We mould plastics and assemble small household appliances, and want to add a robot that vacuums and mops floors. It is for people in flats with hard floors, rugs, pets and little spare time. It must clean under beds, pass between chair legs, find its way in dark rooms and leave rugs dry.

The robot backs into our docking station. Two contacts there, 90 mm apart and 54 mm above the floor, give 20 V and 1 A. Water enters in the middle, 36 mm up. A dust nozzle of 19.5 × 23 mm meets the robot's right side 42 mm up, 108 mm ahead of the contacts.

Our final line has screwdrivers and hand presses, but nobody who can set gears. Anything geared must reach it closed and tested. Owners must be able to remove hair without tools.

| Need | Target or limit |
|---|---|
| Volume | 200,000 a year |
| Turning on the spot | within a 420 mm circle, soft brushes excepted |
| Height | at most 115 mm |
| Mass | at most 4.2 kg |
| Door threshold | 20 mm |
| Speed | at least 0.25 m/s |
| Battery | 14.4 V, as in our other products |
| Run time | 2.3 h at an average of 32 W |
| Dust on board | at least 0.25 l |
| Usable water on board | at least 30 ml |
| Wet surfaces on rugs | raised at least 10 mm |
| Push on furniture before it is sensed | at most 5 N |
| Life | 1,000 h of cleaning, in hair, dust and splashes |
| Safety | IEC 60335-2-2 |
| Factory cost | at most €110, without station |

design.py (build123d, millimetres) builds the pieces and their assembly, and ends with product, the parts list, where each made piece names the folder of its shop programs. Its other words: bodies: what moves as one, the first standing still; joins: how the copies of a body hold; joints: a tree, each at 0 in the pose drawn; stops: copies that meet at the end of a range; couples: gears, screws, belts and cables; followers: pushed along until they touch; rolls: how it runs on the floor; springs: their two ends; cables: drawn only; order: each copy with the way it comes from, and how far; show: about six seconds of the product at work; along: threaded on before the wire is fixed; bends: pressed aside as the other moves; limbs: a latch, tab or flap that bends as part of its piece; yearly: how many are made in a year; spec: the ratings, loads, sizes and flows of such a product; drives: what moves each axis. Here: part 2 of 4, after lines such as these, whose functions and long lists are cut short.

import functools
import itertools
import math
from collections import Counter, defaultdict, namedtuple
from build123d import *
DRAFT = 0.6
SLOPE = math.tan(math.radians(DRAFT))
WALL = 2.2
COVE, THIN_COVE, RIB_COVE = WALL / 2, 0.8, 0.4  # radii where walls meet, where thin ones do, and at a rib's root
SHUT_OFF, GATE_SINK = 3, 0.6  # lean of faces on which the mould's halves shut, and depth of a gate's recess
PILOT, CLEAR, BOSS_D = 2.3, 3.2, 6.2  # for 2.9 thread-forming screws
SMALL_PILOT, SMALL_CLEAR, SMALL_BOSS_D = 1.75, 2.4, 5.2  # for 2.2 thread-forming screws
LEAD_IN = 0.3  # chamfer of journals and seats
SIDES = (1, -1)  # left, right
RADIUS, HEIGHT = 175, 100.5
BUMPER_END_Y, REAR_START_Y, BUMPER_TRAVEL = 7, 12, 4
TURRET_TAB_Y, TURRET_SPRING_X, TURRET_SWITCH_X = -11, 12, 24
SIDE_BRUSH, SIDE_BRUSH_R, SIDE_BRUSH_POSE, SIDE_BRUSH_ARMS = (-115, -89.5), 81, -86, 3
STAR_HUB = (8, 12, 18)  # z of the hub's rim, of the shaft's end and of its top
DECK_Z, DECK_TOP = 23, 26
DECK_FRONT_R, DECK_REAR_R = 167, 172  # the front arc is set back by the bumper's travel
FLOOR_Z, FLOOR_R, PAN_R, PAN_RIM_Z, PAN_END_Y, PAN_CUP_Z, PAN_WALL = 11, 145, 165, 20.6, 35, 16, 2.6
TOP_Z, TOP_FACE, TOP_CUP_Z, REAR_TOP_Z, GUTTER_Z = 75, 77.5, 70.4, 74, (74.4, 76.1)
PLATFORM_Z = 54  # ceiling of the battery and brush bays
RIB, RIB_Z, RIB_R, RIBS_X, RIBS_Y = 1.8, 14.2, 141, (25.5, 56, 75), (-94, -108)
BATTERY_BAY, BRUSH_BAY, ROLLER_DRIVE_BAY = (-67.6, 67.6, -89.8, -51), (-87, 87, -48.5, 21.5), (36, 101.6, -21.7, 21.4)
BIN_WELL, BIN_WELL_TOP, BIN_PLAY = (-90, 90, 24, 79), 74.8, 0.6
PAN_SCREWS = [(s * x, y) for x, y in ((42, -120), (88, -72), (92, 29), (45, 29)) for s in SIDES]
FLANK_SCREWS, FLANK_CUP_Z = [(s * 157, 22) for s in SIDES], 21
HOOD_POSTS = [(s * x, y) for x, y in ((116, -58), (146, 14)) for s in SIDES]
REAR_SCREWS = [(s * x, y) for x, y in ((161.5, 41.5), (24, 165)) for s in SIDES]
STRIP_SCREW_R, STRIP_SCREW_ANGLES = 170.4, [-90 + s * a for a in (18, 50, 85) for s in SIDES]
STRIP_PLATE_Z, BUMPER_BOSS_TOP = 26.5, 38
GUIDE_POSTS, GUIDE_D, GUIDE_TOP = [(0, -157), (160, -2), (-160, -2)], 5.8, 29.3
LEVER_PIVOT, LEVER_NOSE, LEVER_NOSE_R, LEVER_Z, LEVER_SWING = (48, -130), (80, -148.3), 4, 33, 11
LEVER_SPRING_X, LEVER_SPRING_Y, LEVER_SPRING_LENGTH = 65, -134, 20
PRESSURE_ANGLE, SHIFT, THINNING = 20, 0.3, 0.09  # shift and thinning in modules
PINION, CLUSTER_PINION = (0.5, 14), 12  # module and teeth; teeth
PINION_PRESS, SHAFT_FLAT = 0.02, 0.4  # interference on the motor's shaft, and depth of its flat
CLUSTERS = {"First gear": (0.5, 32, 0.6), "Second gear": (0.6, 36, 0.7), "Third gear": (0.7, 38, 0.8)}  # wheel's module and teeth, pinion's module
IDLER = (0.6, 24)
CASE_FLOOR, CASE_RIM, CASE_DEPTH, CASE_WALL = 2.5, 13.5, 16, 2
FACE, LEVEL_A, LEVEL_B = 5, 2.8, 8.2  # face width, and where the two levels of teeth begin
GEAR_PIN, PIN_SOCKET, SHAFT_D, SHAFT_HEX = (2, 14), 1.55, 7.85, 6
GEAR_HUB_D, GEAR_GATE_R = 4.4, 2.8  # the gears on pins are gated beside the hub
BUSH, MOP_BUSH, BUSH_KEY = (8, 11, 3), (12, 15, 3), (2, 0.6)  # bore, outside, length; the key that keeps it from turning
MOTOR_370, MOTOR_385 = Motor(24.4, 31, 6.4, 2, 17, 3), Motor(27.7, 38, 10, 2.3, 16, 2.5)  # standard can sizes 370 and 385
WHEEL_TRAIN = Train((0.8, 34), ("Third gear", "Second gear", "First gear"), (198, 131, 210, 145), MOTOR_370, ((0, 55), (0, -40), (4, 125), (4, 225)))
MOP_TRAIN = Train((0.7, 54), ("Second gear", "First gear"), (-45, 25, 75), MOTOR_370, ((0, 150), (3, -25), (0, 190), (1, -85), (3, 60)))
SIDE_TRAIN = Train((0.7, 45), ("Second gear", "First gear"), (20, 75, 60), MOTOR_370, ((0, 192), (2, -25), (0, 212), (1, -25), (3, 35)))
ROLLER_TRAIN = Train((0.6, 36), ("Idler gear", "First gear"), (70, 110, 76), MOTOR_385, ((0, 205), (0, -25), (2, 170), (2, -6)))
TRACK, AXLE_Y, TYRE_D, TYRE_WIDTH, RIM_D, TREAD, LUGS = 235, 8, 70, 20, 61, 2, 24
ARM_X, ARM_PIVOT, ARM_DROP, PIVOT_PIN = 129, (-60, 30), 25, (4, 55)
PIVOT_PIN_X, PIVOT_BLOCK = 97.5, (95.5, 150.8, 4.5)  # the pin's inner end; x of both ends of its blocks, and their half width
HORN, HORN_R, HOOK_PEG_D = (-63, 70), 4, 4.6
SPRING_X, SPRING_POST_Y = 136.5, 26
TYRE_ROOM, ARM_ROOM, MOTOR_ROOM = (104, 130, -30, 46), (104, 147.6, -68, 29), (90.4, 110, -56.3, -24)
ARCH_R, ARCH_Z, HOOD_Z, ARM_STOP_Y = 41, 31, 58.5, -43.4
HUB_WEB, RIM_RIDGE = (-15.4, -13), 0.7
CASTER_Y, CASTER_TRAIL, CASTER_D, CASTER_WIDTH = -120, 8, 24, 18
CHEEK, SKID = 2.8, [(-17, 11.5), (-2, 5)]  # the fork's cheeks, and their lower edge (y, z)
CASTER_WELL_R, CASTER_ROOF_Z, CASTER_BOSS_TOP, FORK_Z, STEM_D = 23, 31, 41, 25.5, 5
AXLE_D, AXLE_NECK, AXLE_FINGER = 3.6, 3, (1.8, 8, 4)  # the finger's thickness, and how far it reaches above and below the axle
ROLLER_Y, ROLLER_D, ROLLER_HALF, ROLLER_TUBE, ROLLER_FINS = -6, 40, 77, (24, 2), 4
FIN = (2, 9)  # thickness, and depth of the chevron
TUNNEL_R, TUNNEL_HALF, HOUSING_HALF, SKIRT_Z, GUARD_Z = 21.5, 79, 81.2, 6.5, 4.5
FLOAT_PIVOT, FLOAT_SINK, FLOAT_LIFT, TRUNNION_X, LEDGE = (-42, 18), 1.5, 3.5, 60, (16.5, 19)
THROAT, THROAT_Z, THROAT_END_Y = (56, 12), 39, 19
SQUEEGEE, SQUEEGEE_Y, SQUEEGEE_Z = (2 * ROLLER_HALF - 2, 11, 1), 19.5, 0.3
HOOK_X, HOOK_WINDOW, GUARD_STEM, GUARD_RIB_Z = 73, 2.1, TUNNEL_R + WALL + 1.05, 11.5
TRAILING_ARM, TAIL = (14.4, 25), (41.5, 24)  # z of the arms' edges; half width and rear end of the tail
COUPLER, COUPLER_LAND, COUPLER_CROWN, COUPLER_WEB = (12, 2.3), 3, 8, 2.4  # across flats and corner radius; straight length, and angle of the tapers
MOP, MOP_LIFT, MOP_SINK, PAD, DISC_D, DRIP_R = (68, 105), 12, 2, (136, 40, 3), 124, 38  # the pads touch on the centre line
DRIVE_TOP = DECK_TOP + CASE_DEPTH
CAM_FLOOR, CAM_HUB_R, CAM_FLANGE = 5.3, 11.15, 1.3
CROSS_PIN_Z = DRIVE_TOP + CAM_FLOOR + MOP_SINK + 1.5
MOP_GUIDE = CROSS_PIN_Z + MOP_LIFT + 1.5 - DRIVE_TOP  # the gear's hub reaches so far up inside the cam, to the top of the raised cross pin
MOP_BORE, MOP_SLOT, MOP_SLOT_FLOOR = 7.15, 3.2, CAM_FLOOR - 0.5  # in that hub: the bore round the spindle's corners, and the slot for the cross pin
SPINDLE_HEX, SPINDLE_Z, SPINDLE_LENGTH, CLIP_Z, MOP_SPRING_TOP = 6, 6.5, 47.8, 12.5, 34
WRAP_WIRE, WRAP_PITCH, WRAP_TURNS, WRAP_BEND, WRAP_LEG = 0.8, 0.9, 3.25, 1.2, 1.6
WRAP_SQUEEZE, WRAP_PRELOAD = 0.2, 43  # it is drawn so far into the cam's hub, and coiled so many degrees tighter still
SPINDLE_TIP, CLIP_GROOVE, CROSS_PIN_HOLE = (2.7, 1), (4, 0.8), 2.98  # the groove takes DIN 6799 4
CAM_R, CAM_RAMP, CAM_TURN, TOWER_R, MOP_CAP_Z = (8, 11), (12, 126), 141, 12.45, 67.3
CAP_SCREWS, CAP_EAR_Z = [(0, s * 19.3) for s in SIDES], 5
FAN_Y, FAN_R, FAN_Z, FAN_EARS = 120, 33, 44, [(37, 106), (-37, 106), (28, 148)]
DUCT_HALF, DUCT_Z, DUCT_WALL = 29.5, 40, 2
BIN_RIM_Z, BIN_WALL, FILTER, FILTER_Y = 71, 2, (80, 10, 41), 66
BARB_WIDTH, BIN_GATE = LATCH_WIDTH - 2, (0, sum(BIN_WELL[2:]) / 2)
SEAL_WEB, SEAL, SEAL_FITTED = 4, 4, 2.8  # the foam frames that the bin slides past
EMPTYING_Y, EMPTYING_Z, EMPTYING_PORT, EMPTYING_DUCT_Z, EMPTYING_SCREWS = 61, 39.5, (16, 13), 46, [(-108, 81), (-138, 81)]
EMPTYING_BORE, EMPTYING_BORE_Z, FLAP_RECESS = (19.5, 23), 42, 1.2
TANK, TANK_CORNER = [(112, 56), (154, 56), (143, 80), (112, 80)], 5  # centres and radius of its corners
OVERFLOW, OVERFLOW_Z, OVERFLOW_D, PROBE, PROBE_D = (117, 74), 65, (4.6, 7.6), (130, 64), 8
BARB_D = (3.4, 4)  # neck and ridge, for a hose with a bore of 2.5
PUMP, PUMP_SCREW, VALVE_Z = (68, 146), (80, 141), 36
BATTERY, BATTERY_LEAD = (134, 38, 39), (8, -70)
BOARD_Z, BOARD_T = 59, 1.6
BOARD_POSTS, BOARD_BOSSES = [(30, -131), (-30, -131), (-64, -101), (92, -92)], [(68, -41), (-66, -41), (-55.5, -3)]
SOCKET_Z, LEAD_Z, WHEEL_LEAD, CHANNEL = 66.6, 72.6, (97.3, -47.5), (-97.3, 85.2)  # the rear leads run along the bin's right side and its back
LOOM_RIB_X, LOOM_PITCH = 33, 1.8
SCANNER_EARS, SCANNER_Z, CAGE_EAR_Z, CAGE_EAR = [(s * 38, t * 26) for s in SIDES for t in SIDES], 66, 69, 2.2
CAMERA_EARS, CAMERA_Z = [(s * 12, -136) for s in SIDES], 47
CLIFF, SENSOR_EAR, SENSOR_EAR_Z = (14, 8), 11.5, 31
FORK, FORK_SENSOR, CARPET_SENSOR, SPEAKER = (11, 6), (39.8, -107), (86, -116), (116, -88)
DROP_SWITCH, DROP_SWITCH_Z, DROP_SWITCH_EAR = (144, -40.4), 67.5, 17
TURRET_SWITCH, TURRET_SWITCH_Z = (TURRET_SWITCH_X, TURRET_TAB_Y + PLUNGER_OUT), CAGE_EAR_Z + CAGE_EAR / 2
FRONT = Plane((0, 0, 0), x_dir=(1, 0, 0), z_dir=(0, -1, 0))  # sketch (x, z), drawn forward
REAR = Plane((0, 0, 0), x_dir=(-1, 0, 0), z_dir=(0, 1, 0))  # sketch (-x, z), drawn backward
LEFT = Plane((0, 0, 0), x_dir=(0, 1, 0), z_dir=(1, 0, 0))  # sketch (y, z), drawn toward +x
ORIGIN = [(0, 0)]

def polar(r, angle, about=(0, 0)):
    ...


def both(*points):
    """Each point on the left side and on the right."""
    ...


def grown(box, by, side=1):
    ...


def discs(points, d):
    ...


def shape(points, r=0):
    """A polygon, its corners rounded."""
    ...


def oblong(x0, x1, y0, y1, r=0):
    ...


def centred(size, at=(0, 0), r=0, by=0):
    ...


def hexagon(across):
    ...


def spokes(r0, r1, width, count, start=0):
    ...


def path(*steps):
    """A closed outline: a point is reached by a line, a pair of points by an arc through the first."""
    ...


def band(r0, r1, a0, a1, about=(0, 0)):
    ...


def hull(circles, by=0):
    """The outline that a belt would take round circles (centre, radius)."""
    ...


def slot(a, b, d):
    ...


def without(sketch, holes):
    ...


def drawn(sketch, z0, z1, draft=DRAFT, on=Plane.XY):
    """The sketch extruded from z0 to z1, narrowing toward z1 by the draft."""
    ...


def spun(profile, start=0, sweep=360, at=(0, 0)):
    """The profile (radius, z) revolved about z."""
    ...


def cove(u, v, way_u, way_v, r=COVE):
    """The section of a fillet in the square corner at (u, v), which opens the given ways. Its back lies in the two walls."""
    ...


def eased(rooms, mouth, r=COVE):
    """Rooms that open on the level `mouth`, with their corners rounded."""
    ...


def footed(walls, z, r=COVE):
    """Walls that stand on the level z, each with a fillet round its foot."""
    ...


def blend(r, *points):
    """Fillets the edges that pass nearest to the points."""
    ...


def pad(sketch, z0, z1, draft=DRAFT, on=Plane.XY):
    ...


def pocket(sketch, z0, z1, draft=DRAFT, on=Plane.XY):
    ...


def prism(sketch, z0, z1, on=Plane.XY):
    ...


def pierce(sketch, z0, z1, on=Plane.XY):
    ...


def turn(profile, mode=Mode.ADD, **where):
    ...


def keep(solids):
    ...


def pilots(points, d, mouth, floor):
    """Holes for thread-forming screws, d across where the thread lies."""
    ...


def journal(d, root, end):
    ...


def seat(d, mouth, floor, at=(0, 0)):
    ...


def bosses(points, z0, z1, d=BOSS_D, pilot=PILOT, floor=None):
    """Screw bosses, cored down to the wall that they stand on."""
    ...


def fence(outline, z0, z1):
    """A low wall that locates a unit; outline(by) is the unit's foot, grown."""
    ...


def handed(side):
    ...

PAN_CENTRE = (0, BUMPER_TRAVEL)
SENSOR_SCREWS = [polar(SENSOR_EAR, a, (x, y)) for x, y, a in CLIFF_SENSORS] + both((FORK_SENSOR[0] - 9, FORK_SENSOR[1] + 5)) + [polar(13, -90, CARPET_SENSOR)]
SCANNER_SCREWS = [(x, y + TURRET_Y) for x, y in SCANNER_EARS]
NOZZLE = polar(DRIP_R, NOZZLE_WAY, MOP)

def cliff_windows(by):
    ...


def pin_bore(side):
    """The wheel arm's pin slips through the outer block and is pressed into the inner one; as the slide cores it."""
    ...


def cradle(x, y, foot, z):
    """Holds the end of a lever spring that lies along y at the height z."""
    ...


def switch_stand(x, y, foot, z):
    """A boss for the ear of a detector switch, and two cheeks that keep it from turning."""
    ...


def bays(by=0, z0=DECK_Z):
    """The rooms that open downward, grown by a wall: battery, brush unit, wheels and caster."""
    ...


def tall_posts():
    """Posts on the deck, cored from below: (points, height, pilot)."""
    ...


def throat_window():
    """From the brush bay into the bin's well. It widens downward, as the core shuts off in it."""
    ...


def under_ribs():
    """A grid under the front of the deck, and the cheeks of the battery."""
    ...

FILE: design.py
def make_chassis():
    hood_top, platform_top, caster_top = HOOD_Z + WALL, PLATFORM_Z + WALL, CASTER_ROOF_Z + WALL
    step = math.sqrt(DECK_FRONT_R ** 2 - (REAR_START_Y - BUMPER_TRAVEL) ** 2), math.sqrt(DECK_REAR_R ** 2 - REAR_START_Y ** 2)
    deck = path((-step[0], REAR_START_Y), ((0, BUMPER_TRAVEL - DECK_FRONT_R), (step[0], REAR_START_Y)), (step[1], REAR_START_Y), ((0, DECK_REAR_R), (-step[1], REAR_START_Y)))
    front_wall = [f for a0, a1 in ((-77, -68), (-112, -103), (-53, -32)) for f in band(DECK_FRONT_R - 3, DECK_FRONT_R - 0.7, a0, a1, PAN_CENTRE)]
    with BuildPart() as chassis:
        prism(deck, DECK_Z, DECK_TOP)
        # Hoods over the bays, the well of the bin, and the front wall behind the bumper
        add(footed(bays(WALL, DECK_TOP) + drawn(oblong(*grown(BIN_WELL, 2.7), 7), DECK_TOP, BIN_WELL_TOP) + drawn(front_wall, DECK_TOP, TOP_Z - 3), DECK_TOP))
        keep(drawn(deck, DECK_Z, HEIGHT, 0))
        pocket(centred((14, 2), (SIDE_BRUSH[0], ARM_ROOM[2] - WALL - 1)), DECK_TOP, DECK_TOP + 2 * COVE, -DRAFT)  # the side brush's drive stands close to the hood
        blend(COVE, *((s * x, y, z) for s in SIDES for x, y, z in ((TYRE_ROOM[1] + WALL, AXLE_Y, hood_top), (MOTOR_ROOM[0] - WALL, sum(MOTOR_ROOM[2:]) / 2, platform_top))))
        prism(cove(BIN_WELL[2] - 2.7 + (platform_top - DECK_TOP) * SLOPE, platform_top, -1, 1), BIN_WELL[0] + 4.5, BIN_WELL[1] - 4.5, LEFT)
        add(eased(drawn(oblong(*grown(BIN_WELL, 0.5), 5), BIN_WELL_TOP, DECK_TOP), BIN_WELL_TOP), mode=Mode.SUBTRACT)
        inner, outer, half = PIVOT_BLOCK
        pad([f for s in SIDES for f in oblong(*grown((inner, outer, ARM_PIVOT[0] - half, ARM_PIVOT[0] + half), 0, s))], DECK_TOP, ARM_PIVOT[1] + half)
        add(eased(bays(), DECK_Z) + pin_bore(1) + pin_bore(-1), mode=Mode.SUBTRACT)
        pocket(discs([BIN_GATE], 10), DECK_TOP, DECK_TOP - GATE_SINK, 60)  # room for the vestige of the bin's gate
        add(throat_window(), mode=Mode.SUBTRACT)
        pocket(oblong(*grown(ROLLER_DRIVE_BAY, -0.4), COVE), PLATFORM_Z - COVE, platform_top + 0.1)
        pocket(oblong(-DUCT_HALF - 0.8, DUCT_HALF + 0.8, BIN_WELL[3] - 2, BIN_WELL[3] + 5), BIN_WELL_TOP, DECK_TOP)
        reach = EMPTYING_BORE[0] / 2 + SEAL_WEB + 0.8
        pocket(oblong(BIN_WELL[0] - 5, BIN_WELL[0] + 3, EMPTYING_Y - reach, EMPTYING_Y + reach), BIN_WELL_TOP, DECK_TOP)
        front, end = BIN_WELL[2] + BIN_PLAY - 0.15, BIN_WELL[1] - BIN_PLAY + 0.15  # the seals push the bin against these ribs
        pad([f for x in (-70, 70) for f in oblong(x - 1.5, x + 1.5, front - 2, front)] + oblong(end, end + 2, EMPTYING_Y - 1.5, EMPTYING_Y + 1.5), DECK_TOP, BIN_RIM_Z - 6)
        pad([f for s in SIDES for f in centred((2.6, 6), (s * LOOM_RIB_X, CHANNEL[1] + 4.7), 1)], DECK_TOP, BIN_WELL_TOP)  # keep the rear leads against the well
        # Wheel arms: slot for the horn, whose end stops the drop; rib that stops the rise; post of the spring
        pierce([f for s in SIDES for f in oblong(*grown((SPRING_X - 4, ARM_ROOM[1] - 0.5, ARM_ROOM[2] + 0.5, ARM_STOP_Y), 0, s))], HOOD_Z - COVE, hood_top)
        (stop_y, stop_z), stop_r = case_circles(WHEEL_TRAIN)[2]
        prism([f for s in SIDES for f in oblong(*grown((ARM_X + 4, ARM_ROOM[1], AXLE_Y + stop_y - 1, AXLE_Y + stop_y + 1), 0, s))], TYRE_D / 2 + stop_z + stop_r + CASE_WALL, HOOD_Z)
        pad(discs(both((SPRING_X, SPRING_POST_Y)), HOOK_PEG_D + 2 * (HORN[1] - hood_top) * SLOPE), hood_top, TOP_Z - 0.3)
        pad([f for x, y in both((SPRING_X, SPRING_POST_Y)) for f in oblong(x - 0.9, x + 0.9, y + 1, y + 4.8)], hood_top, HORN[1] - 0.5)  # the hook lies between this ledge and the top cover
        pad([f for s in SIDES for f in oblong(*grown((SPRING_X - 5.8, SPRING_X - 4, ARM_ROOM[2] + 1, ARM_STOP_Y), 0, s))], hood_top, HORN[1] + 3)  # keeps the hook on the horn's peg
        # Posts and bosses on the deck
        add([post for points, top, _ in tall_posts() for post in drawn(discs(points, 7.6), DECK_TOP, top)])
        add([hole for points, top, pilot in tall_posts() for hole in drawn(discs(points, pilot + 0.1), top, top - 9.5) + drawn(discs(points, 4.2), DECK_Z, top - 11)], mode=Mode.SUBTRACT)
        bosses(FAN_EARS, DECK_TOP, DUCT_Z)
        bosses(SENSOR_SCREWS + [PUMP_SCREW], DECK_TOP, SENSOR_EAR_Z, SMALL_BOSS_D, SMALL_PILOT, DECK_Z + 1)
        prism(discs(GUIDE_POSTS, 11), DECK_TOP, STRIP_PLATE_Z - 0.05)
        pad(discs(GUIDE_POSTS, GUIDE_D), DECK_TOP, GUIDE_TOP)
        pad(discs(both(LEVER_PIVOT), 8.4), DECK_TOP, LEVER_Z - 3.1)
        pad(discs(both(LEVER_PIVOT), GUIDE_D + 0.1), LEVER_Z - 3.1, LEVER_Z + 3.2)
        pilots(both(LEVER_PIVOT), PILOT, LEVER_Z + 3.2, DECK_TOP)
        for s in SIDES:
            cradle(s * LEVER_SPRING_X, LEVER_SPRING_Y + LEVER_SPRING_LENGTH, DECK_TOP, LEVER_Z)
        pad(discs(both(NOZZLE), BARB_D[0]), DECK_TOP, DECK_TOP + 8)
        bosses(FLANK_SCREWS, DECK_TOP, DECK_TOP + 6, floor=DECK_Z)
        fence(lambda by: discs([SPEAKER], 22.8 + 2 * by) + discs([PUMP], 13 + 2 * by) + [f for at in both(FORK_SENSOR) for f in centred(FORK, at, 0.6 + by, by)], DECK_TOP, DECK_TOP + 2)
        (x0, y0), _, _, (_, y1) = TANK
        prism(oblong(x0 - 6.4, x0 - 4.8, y0, y0 + 5) + oblong(x0, x0 + 25, y0 - 6.4, y0 - 4.8) + oblong(x0 + 25, x0 + 31, y1 + 4.8, y1 + 6.4), DECK_TOP, DECK_TOP + 2.5)  # round the tank
        # Bosses on the hoods
        bosses(HOOD_POSTS, hood_top, TOP_CUP_Z)
        for switch in both(DROP_SWITCH):
            switch_stand(*switch, hood_top, DROP_SWITCH_Z)
        switch_stand(*TURRET_SWITCH, platform_top, TURRET_SWITCH_Z)
        cradle(TURRET_SPRING_X, TURRET_TAB_Y + LEVER_SPRING_LENGTH, platform_top, TURRET_SWITCH_Z)
        bosses(SCANNER_SCREWS, platform_top, SCANNER_Z)
        bosses(CAMERA_EARS, caster_top, CAMERA_Z)
        pad(discs(BOARD_BOSSES, BOSS_D), PLATFORM_Z, PLATFORM_Z - 4.9)
        bosses(BOARD_BOSSES, platform_top, BOARD_Z, floor=PLATFORM_Z - 3.6)
        pad(discs([(0, CASTER_Y)], 10), caster_top, CASTER_BOSS_TOP)
        pocket(discs([(0, CASTER_Y)], STEM_D + 0.4), CASTER_BOSS_TOP, CASTER_ROOF_Z)
        # Below the deck: bosses for the bottom cover, ribs, and forks for the brush unit's trunnions
        bosses(PAN_SCREWS, DECK_Z, PAN_CUP_Z, floor=DECK_TOP - 1.2)
        pad(under_ribs(), DECK_Z, RIB_Z)
        pilots(GUIDE_POSTS, PILOT, GUIDE_TOP, DECK_Z)
        y, z = FLOAT_PIVOT
        for s in SIDES:
            pad(oblong(*grown((TRUNNION_X + 0.3, TRUNNION_X + 3.3, BRUSH_BAY[2] - 1, y + 5.3), 0, s)), PLATFORM_Z, RIB_Z)
            pocket(oblong(*grown((TRUNNION_X - 1, TRUNNION_X + 5, y - 2.2, y + 2.2), 0, s)), FLOOR_Z + PAN_WALL, z + 2.1)
        # Openings in the deck and the platform
        holes = discs(both(MOP) + [SIDE_BRUSH], 19.6) + discs(REAR_SCREWS, CLEAR) + discs(deck_gear_screws(), SMALL_CLEAR) + cliff_windows(0.2)
        holes += discs([CARPET_SENSOR], 16.4) + discs([SPEAKER] + [polar(6, 60 * k, SPEAKER) for k in range(6)], 3)
        holes += discs([OVERFLOW], OVERFLOW_D[1] + 0.6) + discs(both(polar(STRIP_SCREW_R, STRIP_SCREW_ANGLES[-2] + 0.6)), 9)  # the last two clear the heads of the strip's screws
        pierce(holes, DECK_Z, DECK_TOP)
        pierce(discs(deck_gear_screws(slice(2)), 5), DECK_TOP - 2, DECK_TOP)  # for the heads of the case screws
        pocket(discs(both(NOZZLE), 1.6), DECK_TOP + 8, DECK_Z)
        pierce(centred((17, 8), BATTERY_LEAD, 3), PLATFORM_Z, platform_top)
        pierce([f for place in both(WHEEL_LEAD) for f in centred((7, 15), place, 3)], HOOD_Z, hood_top)
    return chassis.part


def pan_profile(by=0):
    """The bottom cover's underside from its axis to its rim; by: how far inside it."""
    return (0, FLOOR_Z + by), (FLOOR_R - by * 0.2, FLOOR_Z + by), (PAN_R - by, PAN_RIM_Z + by * 0.65)


def make_bottom_cover():
    """Its ramp rides up a threshold of 20, and two skids carry the brush guard over it."""
    y, z = FLOAT_PIVOT
    with BuildPart() as cover:
        turn(path(*pan_profile(), (PAN_R + 0.05, DECK_Z), (PAN_R - PAN_WALL + 0.1, DECK_Z), *pan_profile(PAN_WALL)[::-1]), start=90, at=PAN_CENTRE)
        pierce(oblong(-200, 200, PAN_END_Y, 200), 0, DECK_Z)
        pad(oblong(-TYRE_ROOM[0], TYRE_ROOM[0], PAN_END_Y - 1.8, PAN_END_Y), FLOOR_Z + 1, DECK_Z)
        pad(discs(PAN_SCREWS, 10), FLOOR_Z + 1, PAN_CUP_Z)
        pocket(discs(PAN_SCREWS, 6.4), FLOOR_Z, PAN_CUP_Z - 2)
        (within,) = spun(path(*pan_profile(PAN_WALL / 2), (PAN_R - PAN_WALL / 2, DECK_Z), (0, DECK_Z)), start=90, at=PAN_CENTRE)
        add([solid for cup in drawn(discs(FLANK_SCREWS, 10), FLOOR_Z, DECK_Z) for solid in cup.intersect(within).solids()])
        pocket(discs(FLANK_SCREWS, 6.4), FLOOR_Z, FLANK_CUP_Z)
        for x in (-30, 30):
            skid = drawn(shape([(ROLLER_Y - 48, FLOOR_Z), (ROLLER_Y - 29, GUARD_Z - 0.2), (ROLLER_Y - 27.8, GUARD_Z - 0.2), (ROLLER_Y - 27.6, FLOOR_Z)]), x - 2, x + 2, 0, LEFT)[0]
            add(skid.intersect(drawn(oblong(x - 1, x + 1, -60, -30), FLOOR_Z, 0)[0]).solids())
        # Ribs that close the trunnions' forks, carry the brush unit's tail and hold the battery
        pad([f for s in SIDES for f in oblong(*grown((TRUNNION_X + 0.8, TRUNNION_X + 2.8, y - 1.8, y + 1.8), 0, s))], FLOOR_Z + 1, z - 2)
        pad(oblong(-36, 36, BRUSH_BAY[3] + 1, BRUSH_BAY[3] + 3), FLOOR_Z + 1, LEDGE[0] - (TAIL[1] - y) * math.tan(math.radians(FLOAT_SINK)))
        pad([f for x in (-45, 0, 45) for f in oblong(x - 0.8, x + 0.8, BATTERY_BAY[2] + 2, BATTERY_BAY[3] - 2)], FLOOR_Z + 1, PLATFORM_Z - BATTERY[2] - 0.2)
        openings = oblong(BRUSH_BAY[0], ROLLER_DRIVE_BAY[1] - 2, ROLLER_Y - 27.5, BRUSH_BAY[3] - 0.2, 3)
        openings += [f for s in SIDES for f in oblong(*grown((TYRE_ROOM[0] + 1.5, ARM_ROOM[1] + 0.5, -56.5, 60), 0, s), 3)]
        openings += discs([(0, CASTER_Y)], 2 * CASTER_WELL_R) + discs([SIDE_BRUSH], 28) + discs([CARPET_SENSOR], 18) + cliff_windows(0.6)
        pocket(openings, DECK_Z, FLOOR_Z)
        pierce(discs(PAN_SCREWS + FLANK_SCREWS, CLEAR) + discs([SPEAKER] + [polar(6, 60 * k, SPEAKER) for k in range(6)], 3), FLOOR_Z, DECK_Z)
    return cover.part


def make_bumper_lever():
    """About its pivot, the same above and below, so that the right one is the left one turned over."""
    nose = LEVER_NOSE[0] - LEVER_PIVOT[0], LEVER_NOSE[1] - LEVER_PIVOT[1]
    x, y = LEVER_SPRING_X - LEVER_PIVOT[0], LEVER_SPRING_Y - LEVER_PIVOT[1]
    with BuildPart() as lever:
        prism(slot((0, 0), nose, 7), -1.5, 1.5)
        prism(oblong(0, x + 4, y - 5, y) + oblong(x - 1.8, x + 1.8, y - 1, y + 4, 0.8), -1.5, 1.5)  # seat and peg of the spring
        prism(oblong(-2, 2, 0, FORK_SENSOR[1] - LEVER_PIVOT[1] + 3, 1), -1, 1)  # flag
        for way in SIDES:
            pad(discs(ORIGIN, 9.8) + discs([nose], 2 * LEVER_NOSE_R), 0, 3 * way)
        pierce(discs(ORIGIN, GUIDE_D + 0.35) + discs([nose], 4), -3, 3)
    return lever.part


# Gearboxes. A case lies on z = 0 with its motor below, and the output shaft on the z axis.


def tip_r(module, teeth, shift):
    return module * (teeth / 2 + 1 + shift)


def toothed(module, teeth, shift):
    """An involute spur gear with a tooth on the x axis."""
    pressure = math.radians(PRESSURE_ANGLE)
    involute = lambda a: math.tan(a) - a
    base, root, tip = module * teeth / 2 * math.cos(pressure), module * (teeth / 2 - 1.25 + shift), tip_r(module, teeth, shift)
    thickness = (math.pi / 2 + 2 * shift * math.tan(pressure) - THINNING) / teeth + involute(pressure)
    half = lambda r: math.degrees(thickness - involute(math.acos(min(base / r, 1))))
    foot = base if base > root + 0.1 else root
    flank, steps = (foot + tip) / 2, []
    for k in range(teeth):
        at = lambda r, way, a=360 * k / teeth: polar(r, a + way * half(r))
        steps += [at(root, -1), at(foot, -1), (at(flank, -1), at(tip, -1)), at(tip, 1), (at(flank, 1), at(foot, 1)), at(root, 1)]
    return path(*steps)


def meshes(train):
    """From the output back to the motor: module, teeth of the driven wheel, teeth of its driver."""
    wheels = [train.output] + [IDLER if name == "Idler gear" else CLUSTERS[name][:2] for name in train.gears]
    drivers = [IDLER[1] if name == "Idler gear" else CLUSTER_PINION for name in train.gears] + [PINION[1]]
    return [(*wheel, driver) for wheel, driver in zip(wheels, drivers)]


def gear_axes(train):
    axes = [(0, 0)]
    for (module, driven, driver), way in zip(meshes(train), train.ways):
        axes.append(polar(module * (driven + driver) / 2, way, axes[-1]))
    return axes


def ratio(train):
    return math.prod(driven / driver for _, driven, driver in meshes(train))


def output_shift(train):
    return SHIFT if "Idler gear" in train.gears else -SHIFT


def case_circles(train):
    """The room that each gear and the motor's screws need."""
    shifts = [output_shift(train)] + [-SHIFT] * len(train.gears)
    radii = [tip_r(module, teeth, shift) + 0.8 for (module, teeth, _), shift in zip(meshes(train), shifts)]
    return list(zip(gear_axes(train), radii + [train.motor.pitch / 2 + train.motor.screw + 0.7]))


def lugs(train):
    circles = case_circles(train)
    reach = lambda axis, way: max((Vector(centre) - Vector(axis)).dot(Vector(polar(1, way))) + r for centre, r in circles)
    return [polar(reach(circles[k][0], way) + CASE_WALL + 0.8, way, circles[k][0]) for k, way in train.lugs]


def motor_screws(train):
    return [polar(train.motor.pitch / 2, train.ways[-1] + 90 * s, gear_axes(train)[-1]) for s in SIDES]


def pin_socket(mouth, way, at):
    """A gear bears on the rim of its pin's socket."""
    seat(GEAR_PIN[0] + 0.05, mouth, mouth + way * PIN_SOCKET, at)
    pierce(without(discs([at], 2 * GEAR_GATE_R + 1.6), discs([at], GEAR_HUB_D)), mouth, mouth + way * GATE_SINK)


def gear_case(train):
    """Floor, wall, screw lugs, pin sockets and motor face."""
    circles, axes = case_circles(train), gear_axes(train)
    pad(hull(circles, CASE_WALL) + discs(lugs(train), SMALL_BOSS_D + 0.3), 0, CASE_RIM)
    add(eased(drawn(hull(circles, 0.12), CASE_RIM, CASE_FLOOR), CASE_RIM, THIN_COVE), mode=Mode.SUBTRACT)
    pilots(lugs(train), SMALL_PILOT, CASE_RIM, CASE_FLOOR)
    for axis in axes[1:-1]:
        pin_socket(CASE_FLOOR, -1, axis)
    pierce(discs(axes[-1:], train.motor.boss + 0.2) + discs(motor_screws(train), train.motor.screw + 0.2), 0, CASE_FLOOR)


def gear_lid(train):
    """A plate with pin sockets, a pilot that enters the case, and a pip that keeps the pinion on its shaft."""
    circles, axes = case_circles(train), gear_axes(train)
    prism(hull(circles, CASE_WALL) + discs(lugs(train), SMALL_BOSS_D + 0.3), CASE_RIM, CASE_DEPTH)
    motor, r = circles[-1]
    prism(band(r - 1.3, r - 0.05, train.ways[-1] - 60, train.ways[-1] + 60, motor), CASE_RIM - 1.5, CASE_RIM)
    pad(discs([motor], 3.2), CASE_RIM, LEVEL_A + FACE + 0.5)
    for axis in axes[1:-1]:
        pin_socket(CASE_RIM, 1, axis)
    pierce(discs(lugs(train), SMALL_CLEAR), CASE_RIM, CASE_DEPTH)


def bush_key(bush, play=0):
    r, (width, height) = bush[1] / 2, BUSH_KEY
    return oblong(-width / 2 - play, width / 2 + play, r - 0.6, r + height + play)


def bush_seat(bush, z0, way, open_end):
    """A seat that the bush enters at z0, with a floor or a shoulder to stop on."""
    bore, outside, length = bush
    pad(discs(ORIGIN, outside + 4.2), z0, z0 + way * (length + (1 if open_end else 1.3)))
    seat(outside - 0.09, z0, z0 + way * length)
    pierce(bush_key(bush, 0.1), z0, z0 + way * length)
    if open_end:
        pierce(discs(ORIGIN, bore + 0.6), z0, z0 + way * (length + 1))


def from_axle(point):
    return point[0] - AXLE_Y, point[1] - TYRE_D / 2


def make_wheel_arm(side=1):
    """The gear case is the swing arm."""
    pivot, (motor, r) = from_axle(ARM_PIVOT), case_circles(WHEEL_TRAIN)[-1]
    tube_end = ARM_ROOM[0] + 0.3 - ARM_X
    with BuildPart() as arm:
        pad(hull([(pivot, 5.5), (motor, r + 1)]), 0, CASE_FLOOR)
        gear_case(WHEEL_TRAIN)
        pad(discs([pivot], 8.6), 0, tube_end)
        pad(discs([pivot], 8.8), CASE_FLOOR, CASE_RIM)
        pocket(discs([pivot], PIVOT_PIN[0] + 1.2), CASE_RIM, tube_end + 3)
        pierce(discs([pivot], PIVOT_PIN[0] + 0.2), tube_end, 0)
        pilots(lugs(WHEEL_TRAIN), SMALL_PILOT, CASE_RIM, CASE_FLOOR)
        pierce(discs([motor], MOTOR_370.boss + 0.2) + discs(motor_screws(WHEEL_TRAIN), MOTOR_370.screw + 0.2), 0, CASE_FLOOR)
        bush_seat(BUSH, CASE_FLOOR, -1, True)
        handed(side)
    return arm.part


def make_wheel_arm_lid(side=1):
    """With the horn that the spring pulls."""
    pivot, horn, (motor, r) = from_axle(ARM_PIVOT), from_axle(HORN), case_circles(WHEEL_TRAIN)[-1]
    with BuildPart() as lid:
        prism(hull([(pivot, 5.5), (motor, r + 1)]) + hull([(pivot, 6), (horn, HORN_R)]), CASE_RIM, CASE_DEPTH)
        gear_lid(WHEEL_TRAIN)
        prism(hull([(pivot, 6), (horn, HORN_R)]), CASE_DEPTH, CASE_DEPTH + 1.5)
        prism(discs([pivot], 8.6), CASE_DEPTH, ARM_ROOM[1] - 0.4 - ARM_X)
        pierce(discs(lugs(WHEEL_TRAIN), 4.5), CASE_DEPTH, CASE_DEPTH + 1.5)  # room for the screws' heads
        pad(discs([horn], HOOK_PEG_D + 2 * (ARM_X + CASE_RIM - SPRING_X) * SLOPE), CASE_RIM, SPRING_X - 3.4 - ARM_X)
        pocket(discs([horn], 2), CASE_DEPTH + 1.5, SPRING_X - 2 - ARM_X)
        pierce(discs([pivot], PIVOT_PIN[0] + 0.2), CASE_RIM, CASE_DEPTH + 3)
        bush_seat(BUSH, CASE_RIM, 1, False)
        handed(side)
    return lid.part


def make_mop_case(side=1):
    with BuildPart() as case:
        gear_case(MOP_TRAIN)
        pierce(discs(ORIGIN, MOP_BUSH[0] + 0.1), 0, CASE_FLOOR)
        turn(shape([(TOWER_R, 0), (TOWER_R + 0.06, -CAM_FLOOR), (TOWER_R + 1.94, -CAM_FLOOR), (TOWER_R + 2, 0)]), start=90)  # guides the cam, and locates the cap
        blend(THIN_COVE, (-TOWER_R, 0, 0), (-TOWER_R - 2, 0, 0))
        pocket(oblong(TOWER_R - 1, TOWER_R + 3, WRAP_BEND - 0.85, WRAP_BEND + 0.65), -CAM_FLOOR, 0)  # for the wrap spring's leg
        bosses(CAP_SCREWS, 0, -CAP_EAR_Z, SMALL_BOSS_D, SMALL_PILOT, 0.6)
        handed(side)
    return case.part


def make_mop_case_lid(side=1):
    with BuildPart() as lid:
        gear_lid(MOP_TRAIN)
        bush_seat(MOP_BUSH, CASE_RIM, 1, True)
        handed(side)
    return lid.part


def make_side_brush_case():
    with BuildPart() as case:
        gear_case(SIDE_TRAIN)
        bush_seat(BUSH, CASE_FLOOR, -1, False)
    return case.part


def make_side_brush_case_lid():
    with BuildPart() as lid:
        gear_lid(SIDE_TRAIN)
        prism(discs(ORIGIN, 19.2), CASE_DEPTH, CASE_DEPTH + 1.5)  # pilot in the deck
        bush_seat(BUSH, CASE_RIM, 1, True)
    return lid.part


def make_roller_case():
    with BuildPart() as case:
        gear_case(ROLLER_TRAIN)
        pocket(discs(lugs(ROLLER_TRAIN)[2:], SMALL_CLEAR + 0.25), CASE_RIM, 0)  # these two screws go on into the housing
        bush_seat(BUSH, CASE_FLOOR, -1, True)
    return case.part


def make_roller_case_lid():
    with BuildPart() as lid:
        gear_lid(ROLLER_TRAIN)
        bush_seat(BUSH, CASE_RIM, 1, False)
    return lid.part


def gear_wheel(module, teeth, shift, z0, hub_d, cored):
    """A wheel from z0 up, cored to a web from below (cored = -1) or above."""
    prism(toothed(module, teeth, shift), z0, z0 + FACE)
    rim = module * (teeth / 2 - 1.25 + shift) - 1.5
    if rim > hub_d / 2 + 1.2:
        mouth, floor = z0 + FACE * (cored > 0), z0 + FACE * (cored > 0) - cored * 2.8
        groove = spun(shape([(hub_d / 2, mouth), (rim, mouth), (rim - 0.15, floor), (hub_d / 2 + 0.15, floor)]))
        add(eased(groove, mouth, min(THIN_COVE, (rim - hub_d / 2) / 3)), mode=Mode.SUBTRACT)


def make_cluster(name="First gear"):
    """The wheel on level A and its pinion on level B."""
    module, teeth, pinion_module = CLUSTERS[name]
    with BuildPart() as cluster:
        gear_wheel(module, teeth, -SHIFT, LEVEL_A, 5, -1)
        prism(toothed(pinion_module, CLUSTER_PINION, SHIFT), LEVEL_A + FACE, LEVEL_B + FACE)
        prism(discs(ORIGIN, GEAR_HUB_D), CASE_FLOOR + 0.1, CASE_RIM - 0.1)
        pierce(discs(ORIGIN, GEAR_PIN[0] + 0.12), 0, CASE_DEPTH)
    return cluster.part


def make_idler_gear():
    with BuildPart() as idler:
        gear_wheel(*IDLER, -SHIFT, LEVEL_B, 2 * GEAR_GATE_R + 1, 1)
        prism(discs(ORIGIN, 4.3), LEVEL_B, CASE_RIM - 0.1)
        pad(discs(ORIGIN, 4.3), LEVEL_B, CASE_FLOOR + 0.1)
        pierce(discs(ORIGIN, GEAR_PIN[0] + 0.12), 0, CASE_DEPTH)
    return idler.part


def shaft_flat(motor):
    r = motor.shaft / 2
    return oblong(r - SHAFT_FLAT, r + 0.3, -r, r)


def make_pinion(motor=MOTOR_370):
    with BuildPart() as pinion:
        prism(toothed(*PINION, SHIFT), LEVEL_A, LEVEL_A + FACE)
        pierce(discs(ORIGIN, motor.shaft - PINION_PRESS), 0, CASE_DEPTH)
        prism(shaft_flat(motor), LEVEL_A, LEVEL_A + FACE)
    return pinion.part


def make_bush(size=BUSH):
    """Oil-filled sintered bronze."""
    bore, outside, length = size
    with BuildPart() as bush:
        Cylinder(outside / 2, length, align=(Align.CENTER, Align.CENTER, Align.MIN))
        Hole(bore / 2)
        prism(bush_key(size), 0, length)
    return bush.part


def hexagon_end(neck, end):
    (shank,) = drawn(hexagon(SHAFT_HEX), neck, end)
    add(shank.chamfer(LEAD_IN, None, shank.faces().sort_by(Axis.Z)[-1 if end > neck else 0].edges()))


def driving_gear(train, end):
    """An output gear on level B whose shaft leaves on the motor's side, with a hexagon to z = end."""
    neck = CASE_FLOOR - BUSH[2] - 1.3
    gear_wheel(*train.output, output_shift(train), LEVEL_B, 9.6, 1)
    prism(discs(ORIGIN, 9.4), LEVEL_B + 1, CASE_RIM - 0.1)
    journal(SHAFT_D, CASE_RIM - 0.1, CASE_RIM + BUSH[2] - 0.2)
    pad(discs(ORIGIN, 8.8), LEVEL_B, CASE_FLOOR + 0.1)
    journal(SHAFT_D, CASE_FLOOR + 0.1, neck)
    hexagon_end(neck, end)
    pocket(discs(ORIGIN, 4), CASE_RIM + BUSH[2], neck + 1)
    pilots(ORIGIN, PILOT, end, neck - 0.8)


def make_wheel_gear():
    with BuildPart() as gear:
        driving_gear(WHEEL_TRAIN, HUB_WEB[1])
    return gear.part


ROLLER_SHAFT_END = ROLLER_HALF - 6 - HOUSING_HALF


def make_roller_gear():
    with BuildPart() as gear:
        driving_gear(ROLLER_TRAIN, ROLLER_SHAFT_END)
    return gear.part


def drive_square(by=0):
    return centred((COUPLER[0], COUPLER[0]), r=COUPLER[1] + by, by=by)


def make_roller_coupler():
    """Screwed onto the gear's hexagon, and changed when worn. Its square is crowned, so that the roller swings down and out once the guard is off."""
    mouth, low = TUNNEL_HALF + 0.2 - HOUSING_HALF, ROLLER_SHAFT_END + 0.5
    with BuildPart() as coupler:
        prism(drive_square(), low, low + COUPLER_LAND)
        pad(drive_square(), low + COUPLER_LAND, mouth, COUPLER_CROWN)
        pad(drive_square(), low, ROLLER_SHAFT_END - COUPLER_WEB, COUPLER_CROWN)
        pocket(hexagon(SHAFT_HEX + 0.08), mouth, ROLLER_SHAFT_END)
        pierce(discs(ORIGIN, CLEAR), ROLLER_SHAFT_END - COUPLER_WEB, ROLLER_SHAFT_END)
    return coupler.part


def make_side_brush_gear():
    neck, end = DRIVE_TOP - STAR_HUB[2] - 0.2, DRIVE_TOP - STAR_HUB[1]
    with BuildPart() as gear:
        gear_wheel(*SIDE_TRAIN.output, -SHIFT, LEVEL_A, 9.6, -1)
        prism(discs(ORIGIN, 9.4), CASE_FLOOR + 0.1, LEVEL_A + FACE)
        journal(SHAFT_D, CASE_FLOOR + 0.1, CASE_FLOOR - BUSH[2] + GATE_SINK)  # ends short of the seat's floor, for the gate's vestige
        pad(discs(ORIGIN, 9.4), LEVEL_A + FACE, CASE_RIM - 0.1)
        journal(SHAFT_D, CASE_RIM - 0.1, neck)
        hexagon_end(neck, end)
        pocket(discs(ORIGIN, 4), CASE_FLOOR - BUSH[2], end - 10.5)
        pilots(ORIGIN, PILOT, end, end - 9)
    return gear.part


def make_mop_gear():
    """Its slotted hub drives the cross pin close to the cam's ramps. The spindle slides in the round bore."""
    d, spring_seat = MOP_BUSH[0] - 0.15, DRIVE_TOP - MOP_SPRING_TOP
    with BuildPart() as gear:
        gear_wheel(*MOP_TRAIN.output, -SHIFT, LEVEL_A, 13.2, 1)
        journal(d, CASE_FLOOR + 0.1, -MOP_GUIDE)
        journal(d, CASE_RIM - 0.1, CASE_RIM + MOP_BUSH[2] - 0.1)
        pad(discs(ORIGIN, 14), LEVEL_A, CASE_FLOOR + 0.1, 68)  # thrust collar
        pad(discs(ORIGIN, 13.1), LEVEL_A + FACE, CASE_RIM - 0.1)
        pocket(discs(ORIGIN, MOP_BORE), spring_seat, -MOP_GUIDE, -DRAFT)
        add(eased(drawn(centred((MOP_SLOT, 2 * d)), -MOP_SLOT_FLOOR, -MOP_GUIDE, -DRAFT), -MOP_GUIDE), mode=Mode.SUBTRACT)
        pocket(discs(ORIGIN, 9), CASE_DEPTH + 1, spring_seat)
    return gear.part


# Wheels and caster

TYRE_Z = TRACK / 2 - ARM_X  # the tyre's middle, seen from the gear case


def make_wheel_hub():
    r, (back, web), near, far = RIM_D / 2, HUB_WEB, TYRE_Z + TYRE_WIDTH / 2, TYRE_Z - TYRE_WIDTH / 2
    with BuildPart() as hub:
        turn(path((0, back), (r - 2.2, back), (r - 2.1, far), (r - 0.5, far), (r, far + 0.5), (r + 0.1, back), (r + RIM_RIDGE, (back + web) / 2), (r + 0.12, web),
                  (r, near - 0.5), (r - 0.5, near), (r - 2, near), (r - 2.2, web), (10.1, web), (9.95, -0.4), (8.6, -0.4), (8.4, web), (5.6, web), (5.45, -2), (0, -2)))
        blend(COVE, (r - 2.2, 0, back), (r - 2.2, 0, web))
        blend(THIN_COVE, *((foot, 0, web) for foot in (10.1, 8.4, 5.6)))
        pad(spokes(9.5, r - 1, 1.5, 8), web, near - 2)
        pocket(hexagon(SHAFT_HEX + 0.08), -2, web)
        pierce(discs(ORIGIN, CLEAR), back, web)
    return hub.part


def make_tyre():
    """Stretched onto the rim, whose ridge lies in its groove."""
    r, bore, half, (back, web) = TYRE_D / 2, RIM_D / 2 - 0.6, TYRE_WIDTH / 2, HUB_WEB
    with BuildPart() as tyre:
        turn(oblong(bore, r - TREAD, -half, half))
        turn(shape([(bore, back - TYRE_Z), (bore + RIM_RIDGE - 0.1, (back + web) / 2 - TYRE_Z), (bore, web - TYRE_Z)]), Mode.SUBTRACT)
        for way in SIDES:  # two rows of lugs, staggered
            starts = [360 * (k + 0.25 * (1 - way)) / LUGS - 90 for k in range(LUGS)]
            prism([f for a in starts for f in band(r - TREAD - 0.5, r, a - 4.6, a + 4.6)], 0, way * half)
    return tyre.part

def axle_seat():
    """A keyhole that opens downward, with a sprung finger on its front side: the roller pulls out by hand, to be freed of hair."""
    y, z, r = CASTER_TRAIL, CASTER_D / 2, AXLE_NECK / 2 + 0.05
    (thick, above, below), bore = AXLE_FINGER, lambda angle: polar(r, angle, (y, z))
    finger, root, tip, foot = y - r - thick, z + above, z - below, SKID[1][1] - 2
    return path((y + r + 1, foot), (y + r, z - 3), bore(0), (bore(55), bore(110)), (bore(110)[0], root), (y - r, root), bore(180), (bore(210), bore(235)),
                (bore(235)[0], z - 1.8), (y - r - 0.4, tip), (finger, tip), (finger, root), (finger - 1.2, root), (finger - 1.2, foot))


def make_caster_fork():
    """Its cheeks are skids, which lift the wheel to a threshold's edge."""
    inner, axle_z = CASTER_WIDTH / 2 + 0.4, CASTER_D / 2
    with BuildPart() as fork:
        pad([f for s in SIDES for f in oblong(*grown((inner, inner + CHEEK, SKID[0][0] - 0.4, 17), 0, s))], FORK_Z, SKID[1][1] - 1)
        keep(drawn(shape([(SKID[0][0] - 1, FORK_Z), *SKID, (CASTER_TRAIL + 4.5, SKID[1][1]), (14.3, axle_z - 3), (15, FORK_Z)]), -20, 20, 0, LEFT))
        prism(discs(ORIGIN, 2 * CASTER_WELL_R - 3), FORK_Z, FORK_Z + 2.4)
        pad(discs(ORIGIN, 10), FORK_Z + 2.4, CASTER_ROOF_Z)
        seat(STEM_D - 0.06, FORK_Z, CASTER_ROOF_Z)
        pierce(axle_seat(), -20, 20, LEFT)
    return fork.part


def make_caster_wheel():
    r, half, bore = CASTER_D / 2, CASTER_WIDTH / 2, AXLE_D / 2 + 0.1
    with BuildPart() as wheel:
        turn(path((bore, 0), (bore + 0.12, -half), (bore + 1.9, -half), (bore + 2.05, -1.1), (r - 2.9, -1.1), (r - 2.75, -half), (r - 1.3, -half), ((r, 0), (r - 1.3, half)), (r - 2.75, half),
                  (r - 2.9, 1.1), (bore + 2.05, 1.1), (bore + 1.9, half), (bore + 0.12, half)))
        blend(COVE, *((foot, 0, s * 1.1) for foot in (bore + 2.05, r - 2.9) for s in SIDES))
    return wheel.part


AXLE_END = CHEEK + 0.6
AXLE_LENGTH = CASTER_WIDTH + 0.6 + 2 * AXLE_END
AXLE_HALF = [(0, 0), (AXLE_NECK / 2 - LEAD_IN, 0), (AXLE_NECK / 2, LEAD_IN), (AXLE_NECK / 2, AXLE_END), (AXLE_D / 2, AXLE_END)]
AXLE = AXLE_HALF + [(r, AXLE_LENGTH - z) for r, z in AXLE_HALF[::-1]]


def make_caster_axle():
    """Its ends snap into the fork's cheeks, and its shoulders lie between them."""
    with BuildPart() as axle:
        turn(shape(AXLE))
    return axle.part


STEM_HEAD, STEM_GROOVE, STEM_LENGTH = (8, 1.2), CASTER_BOSS_TOP + 0.2 - FORK_Z, CASTER_BOSS_TOP + 3 - FORK_Z


def make_caster_stem():
    r, (head_d, head) = STEM_D / 2, STEM_HEAD
    with BuildPart() as stem:
        turn(path((0, -head), (head_d / 2 - 0.3, -head), (head_d / 2, 0.3 - head), (head_d / 2, 0), (r, 0), (r, STEM_LENGTH - 0.5), (r - 0.5, STEM_LENGTH), (0, STEM_LENGTH)))
        turn(oblong(2, r, STEM_GROOVE, STEM_GROOVE + 0.75), Mode.SUBTRACT)  # for DIN 6799 4
    return stem.part


# Brush unit. The housing and guard stand about the floor under the roller's axis.

ROLLER_Z = ROLLER_D / 2
END_SLOT = BUSH[1] + 4.8


def roller_mounts():
    """The two screws that pass through the gearbox into the housing's end."""
    return [(u, v + ROLLER_Z) for u, v in lugs(ROLLER_TRAIN)[2:]]


def tunnel(by, z0):
    """The roller's room from z0 up, grown by a wall."""
    r, lean = TUNNEL_R + by, (ROLLER_Z - z0) * SLOPE
    side = drawn(path((-r - lean, z0), (r + lean, z0), (r, ROLLER_Z), ((0, ROLLER_Z + r), (-r, ROLLER_Z))), -100, 100, 0, LEFT)[0]
    return side.intersect(drawn(oblong(-TUNNEL_HALF - by, TUNNEL_HALF + by, -40, 40), z0, 50)[0]).solids()


def throat(by, y0, y1, draft=DRAFT):
    return drawn(centred(THROAT, (0, THROAT_Z), 3 + by, by), y0 - ROLLER_Y, y1 - ROLLER_Y, draft, REAR)


def end_slot():
    half = END_SLOT / 2
    return path((-half - 0.2, 0), (half + 0.2, 0), (half, ROLLER_Z), ((0, ROLLER_Z + half), (-half, ROLLER_Z)))


def make_brush_housing():
    (low, high), pivot_y, pivot_z = LEDGE, FLOAT_PIVOT[0] - ROLLER_Y, FLOAT_PIVOT[1]
    outer = TUNNEL_R + WALL
    with BuildPart() as housing:
        add(tunnel(WALL, high))
        pad(oblong(-HOUSING_HALF, HOUSING_HALF, -outer, outer), low, SKIRT_Z)
        prism(oblong(-HOUSING_HALF, HOUSING_HALF, -outer - 0.9, outer + 0.9), low, high)  # ledge for the guard's hooks
        prism(oblong(-TAIL[0], TAIL[0], 0, TAIL[1] - ROLLER_Y, 2), low, high)  # tail: it meets the deck on both sides of the throat's window, and the bottom cover
        prism(cove(outer, low, 1, -1) + cove(outer, high, 1, 1), -TAIL[0], TAIL[0], LEFT)
        prism(cove(-outer, low, -1, -1, THIN_COVE) + cove(-outer, high, -1, 1, THIN_COVE), 4 - TRUNNION_X, TRUNNION_X - 4, LEFT)
        for s in SIDES:  # trailing arms, their gussets and trunnions
            for edge in TRAILING_ARM:
                pad(oblong(*grown((TRUNNION_X - 3.5, TRUNNION_X - 0.2, pivot_y - 3.5, -TUNNEL_R), 0, s)), pivot_z, edge)
            prism(oblong(*grown((TRUNNION_X - 9, TRUNNION_X + 6, pivot_y + 6.5, -outer), 0, s)), low, high)
            prism(discs([(pivot_y, pivot_z)], 4), s * (TRUNNION_X - 2), s * (TRUNNION_X + 4.5), LEFT)
        add(throat(2.3, ROLLER_Y - 3, THROAT_END_Y))
        blend(COVE, (0, -3, ROLLER_Z + outer))
        pad(oblong(HOUSING_HALF - 2.8, HOUSING_HALF, -outer + 0.3, outer - 0.3), high, max(z for _, z in roller_mounts()) + 3)  # carries the gearbox
        for u, z in roller_mounts():
            pad(oblong(HOUSING_HALF - 6.8, HOUSING_HALF - 1, u - 2.5, u + 2.5), high, z + 2.6)
        motor = gear_axes(ROLLER_TRAIN)[-1]
        pierce(discs([(motor[0], motor[1] + ROLLER_Z)], MOTOR_385.d + 1), 70, 90, LEFT)
        add(eased(tunnel(0, SKIRT_Z), SKIRT_Z), mode=Mode.SUBTRACT)
        (bore,) = throat(0, THROAT_END_Y, ROLLER_Y - 1)
        add(bore.fillet(COVE, bore.faces().sort_by(Axis.Y)[0].edges()), mode=Mode.SUBTRACT)
        pierce(end_slot(), -90, 90, LEFT)
        pierce(discs(roller_mounts(), SMALL_PILOT), 70, 90, LEFT)
    return housing.part


def hook_places():
    return [(s * HOOK_X, way) for s in SIDES for way in SIDES]


def hook_window(x, way, outer):
    return oblong(x - 3.8, x + 3.8, *sorted((way * (GUARD_STEM - HOOK_WINDOW), way * outer)))


def make_brush_guard():
    """A closed frame with a rib across each end, and a hook at each corner. The front hooks are square; the rear ones are ramped, and let go at a firm pull."""
    stem, top, end = GUARD_STEM, LEDGE[1] + 0.05, ROLLER_HALF + 0.6
    with BuildPart() as guard:
        prism(oblong(-HOUSING_HALF - 3, HOUSING_HALF - 0.2, -stem - 1.6, stem + 1.6, 2), GUARD_Z, SKIRT_Z)
        pierce(oblong(-end, end, -16.5, SQUEEGEE_Y, 1), GUARD_Z, SKIRT_Z)
        pad(oblong(end, TUNNEL_HALF - 0.15, 0.3 - TUNNEL_R, TUNNEL_R - 0.3, 0.5) + oblong(-HOUSING_HALF - 2.2, -HOUSING_HALF - 0.3, -stem, stem), SKIRT_Z, GUARD_RIB_Z)
        pad(oblong(-ROLLER_HALF + 0.5, end + 0.5, SQUEEGEE_Y, SQUEEGEE_Y + 1.7), SKIRT_Z, SQUEEGEE_Z + SQUEEGEE[1])  # backs the squeegee
        prism(cove(SQUEEGEE_Y + 1.7, SKIRT_Z, 1, 1, RIB_COVE), -ROLLER_HALF + 0.5, end, LEFT)
        prism(cove(-HOUSING_HALF - 2.2, SKIRT_Z, -1, 1, RIB_COVE), -stem, stem, FRONT)
        pad(oblong(-HOUSING_HALF - 2, -TUNNEL_HALF - 0.4, -1, 1), SKIRT_Z, ROLLER_Z - END_SLOT / 2 + 0.1)  # holds the bearing cap up
        for x, way in hook_places():
            catch = ((0.3, -0.25), (-0.85, 0.4)) if way > 0 else ((0.3, 0), (-0.85, 0))
            pad(oblong(x - 6, x + 6, *sorted((way * (stem - 0.1), way * (stem + 1.5)))), SKIRT_Z, top + 3)
            prism(shape([(way * (stem + u), top + v) for u, v in (*catch, (-0.85, 1), (0.3, 3))]), x - 3, x + 3, LEFT)
            pierce(hook_window(x, way, stem - 0.1), GUARD_Z, SKIRT_Z)
    return guard.part


def make_squeegee():
    with BuildPart() as lip:
        prism(centred(SQUEEGEE[:2], r=0.8), 0, SQUEEGEE[2])
    return lip.part


ROLLER_FLANGE = 1.5
TUBE_HALF = ROLLER_HALF - ROLLER_FLANGE


def make_roller_tube():
    d, wall = ROLLER_TUBE
    with BuildPart() as tube:
        Cylinder(d / 2, 2 * TUBE_HALF)
        Hole(d / 2 - wall)
    return tube.part


def make_roller_sleeve():
    """Rubber fins in a chevron, which leads the dirt to the middle."""
    bore, end, (half, sweep) = ROLLER_TUBE[0] / 2 - 0.25, TUBE_HALF - 0.5, (FIN[0] / 2, FIN[1] / 2)
    chevron = shape([(sweep - half, -end), (sweep + half, -end), (half - sweep, 0), (sweep + half, end), (sweep - half, end), (-half - sweep, 0)])
    with BuildPart() as sleeve:
        for k in range(ROLLER_FINS):
            pad(chevron, bore / 2, ROLLER_D / 2, on=LEFT.rotated((0, 0, 360 * k / ROLLER_FINS)))
        keep(spun(oblong(bore + 1, ROLLER_D / 2 - 0.1, -TUBE_HALF, TUBE_HALF), start=45))
        turn(oblong(bore, bore + 2.2, -TUBE_HALF, TUBE_HALF), start=45)
    return sleeve.part


SPIGOT_R = ROLLER_TUBE[0] / 2 - ROLLER_TUBE[1] - 0.03


def roller_end(length):
    """A flange on z = 0 and a spigot below it, for the tube."""
    r = SPIGOT_R
    turn(path((0, ROLLER_FLANGE), (r + 4, ROLLER_FLANGE), (r + 4, 0), (r, 0), (r - length * SLOPE, 0.5 - length), (r - 0.5, -length), (0, -length)))


def make_roller_drive_end():
    """Its square socket takes the coupler, and the head of the coupler's screw."""
    floor = HOUSING_HALF + ROLLER_SHAFT_END - COUPLER_WEB - 2.8 - TUBE_HALF
    with BuildPart() as end:
        roller_end(2 - floor)
        pocket(drive_square(0.25), ROLLER_FLANGE, floor)
        pocket(drive_square(1), ROLLER_FLANGE, ROLLER_FLANGE - 1, 45)
    return end.part


IDLE_BEARING, IDLE_BEARING_Z = (5, 11, 5), 3  # 685


def make_roller_idle_end():
    with BuildPart() as end:
        roller_end(8)
        turn(shape([(0, 0), (SPIGOT_R - 1.85, 0), (SPIGOT_R - 1.7, -8), (0, -8)]), Mode.SUBTRACT)
        blend(THIN_COVE, (SPIGOT_R - 1.85, 0, 0))
        turn(path((SPIGOT_R, 0), (SPIGOT_R + 2 * RIB_COVE, 0), ((SPIGOT_R + RIB_COVE, RIB_COVE), (SPIGOT_R, 0))), Mode.SUBTRACT)  # the root's radius is sunk, so that the sawn tube seats
        prism(discs(ORIGIN, 6.6), ROLLER_FLANGE, IDLE_BEARING_Z)
        prism(discs(ORIGIN, IDLE_BEARING[0] + 0.04), IDLE_BEARING_Z, IDLE_BEARING_Z + 2.8)
        journal(IDLE_BEARING[0] + 0.02, IDLE_BEARING_Z + 2.8, IDLE_BEARING_Z + IDLE_BEARING[2] - 0.5)
        pocket(discs(ORIGIN, 2.3), 0, IDLE_BEARING_Z + IDLE_BEARING[2] - 2)
    return end.part


def make_bearing_cap():
    """In the frame of the roller's idle end."""
    _, outside, width = IDLE_BEARING
    r, floor, mouth = END_SLOT / 2 - 0.1, IDLE_BEARING_Z + width, ROLLER_FLANGE + 0.4
    with BuildPart() as cap:
        turn(path((outside / 2 + 0.3, mouth), (r + 3, mouth), (r + 3, mouth + 1.3), (r, mouth + 1.3), (r - 0.08, floor + 2), (0, floor + 2), (0, floor + 0.6), (outside / 2 - 0.8, floor + 0.6),
                  (outside / 2 - 0.8, floor), (outside / 2 - 0.03, floor), (outside / 2 - 0.03, mouth + 0.5)))
    return cap.part


BELLOWS_SQUEEZE = 2  # enough to stay on the bin when the housing floats up
BELLOWS_LIP = BIN_WELL[2] + BIN_PLAY + BELLOWS_SQUEEZE - THROAT_END_Y
BELLOWS_FOLD = 0.7  # wall of the fold, thin enough for the brush unit's weight to keep the roller on the floor
BELLOWS_WEB, BELLOWS_TONGUE = 0.6, 2.4  # the collar's web lies on the throat's end, and its tongue reaches so far into the bore
BELLOWS = [(-3.4, 1.8, 1.4), (0, 1.8, 1.2), (BELLOWS_WEB, 2.1, BELLOWS_FOLD), (3.2, 4.4, BELLOWS_FOLD), (BELLOWS_LIP - 1.7, 2.3, BELLOWS_FOLD),
           (BELLOWS_LIP - 0.5, 2, 1.3), (BELLOWS_LIP, 2.2, 0.9)]  # z, how far the inside stands off the throat's bore, wall


def round_throat(sections):
    """A loft through pairs of z and the distance from the throat's bore."""
    return Solid.make_loft([centred(THROAT, r=3 + by, by=by)[0].outer_wire().moved(Location((0, 0, z))) for z, by in sections], ruled=True)


def bellows_body(share):
    """Filled out to a share of the wall."""
    return round_throat([(z, inside + share * wall) for z, inside, wall in BELLOWS])


def make_bellows():
    """Silicone of 40 Shore A, z toward the bin. Its collar is a channel that grips the end of the throat's wall. It ends in a bevelled bead, which the bin's ramp pushes back."""
    with BuildPart() as bellows:
        add(bellows_body(1))
        add(bellows_body(0), mode=Mode.SUBTRACT)
        add(round_throat([(0, 2.4), (BELLOWS_WEB, 2.4)]))
        add(round_throat([(-BELLOWS_TONGUE, 0), (0, 0.1)]))
        add(round_throat([(-BELLOWS_TONGUE, -0.55), (BELLOWS_WEB, -0.8)]), mode=Mode.SUBTRACT)
    return bellows.part


# Mops


def make_mop_spindle():
    groove, (tip, edge) = CLIP_Z - SPINDLE_Z, SPINDLE_TIP
    with BuildPart() as spindle:
        prism(hexagon(SPINDLE_HEX), 0, SPINDLE_LENGTH)
        keep(spun(shape([(0, 0), (tip, 0), (tip + edge, edge), (tip + edge, SPINDLE_LENGTH), (0, SPINDLE_LENGTH)])))
        turn(oblong(CLIP_GROOVE[0] / 2, SPINDLE_HEX, groove, groove + CLIP_GROOVE[1]), Mode.SUBTRACT)
        pierce(discs([(0, CROSS_PIN_Z - SPINDLE_Z)], CROSS_PIN_HOLE), -5, 5, FRONT)
    return spindle.part


def make_mop_cam(side=1):
    """Stands on the gear case. Two helical ramps lift the spindle's cross pin; the wrap spring lies round the hub under its flange."""
    (inner, outer), (start, end), low, rise = CAM_R, CAM_RAMP, CAM_FLOOR, MOP_SINK + MOP_LIFT
    lead, clear, top = rise * 360 / (end - start), 11.2, MOP_CAP_Z - DRIVE_TOP - 0.3
    with BuildPart() as cam:
        helices = [Edge.make_helix(lead, rise, r, (0, 0, low)) for r in (inner - 1, outer + 1)]
        ramp = Solid.extrude(Face.make_surface_from_curves(*helices), (0, 0, -rise - 2))
        for a in (90, 270):
            add(ramp.moved(Location((0, 0, 0), a + start)))
            prism(band(inner - 1, outer + 1, a + end, a + CAM_TURN + clear + 1), 0, low + rise)
            pad(band(inner - 1, outer + 1, a + CAM_TURN + clear - 0.8, a + 180 - clear + 0.3), low, top)  # stops the pin, and runs under the cap
        keep(spun(shape([(inner, low - 1), (outer, low - 1), (outer - 0.23, top + 1), (inner + 0.23, top + 1)]), start=90))
        turn(path((inner, 0), (CAM_HUB_R - 0.3, 0), (CAM_HUB_R, 0.3), (CAM_HUB_R, low - CAM_FLANGE), (TOWER_R - 0.15, low - CAM_FLANGE), (TOWER_R - 0.15, low), (inner, low)), start=90)
        handed(side)
        pierce(oblong(TOWER_R - 0.15 - GATE_SINK, TOWER_R, -outer, outer), 0, low)  # a flat on the flange keeps the gate's vestige off the case
    return cam.part


WRAP_R, WRAP_Z = CAM_HUB_R + WRAP_WIRE / 2 - WRAP_SQUEEZE, WRAP_WIRE / 2 + 0.05
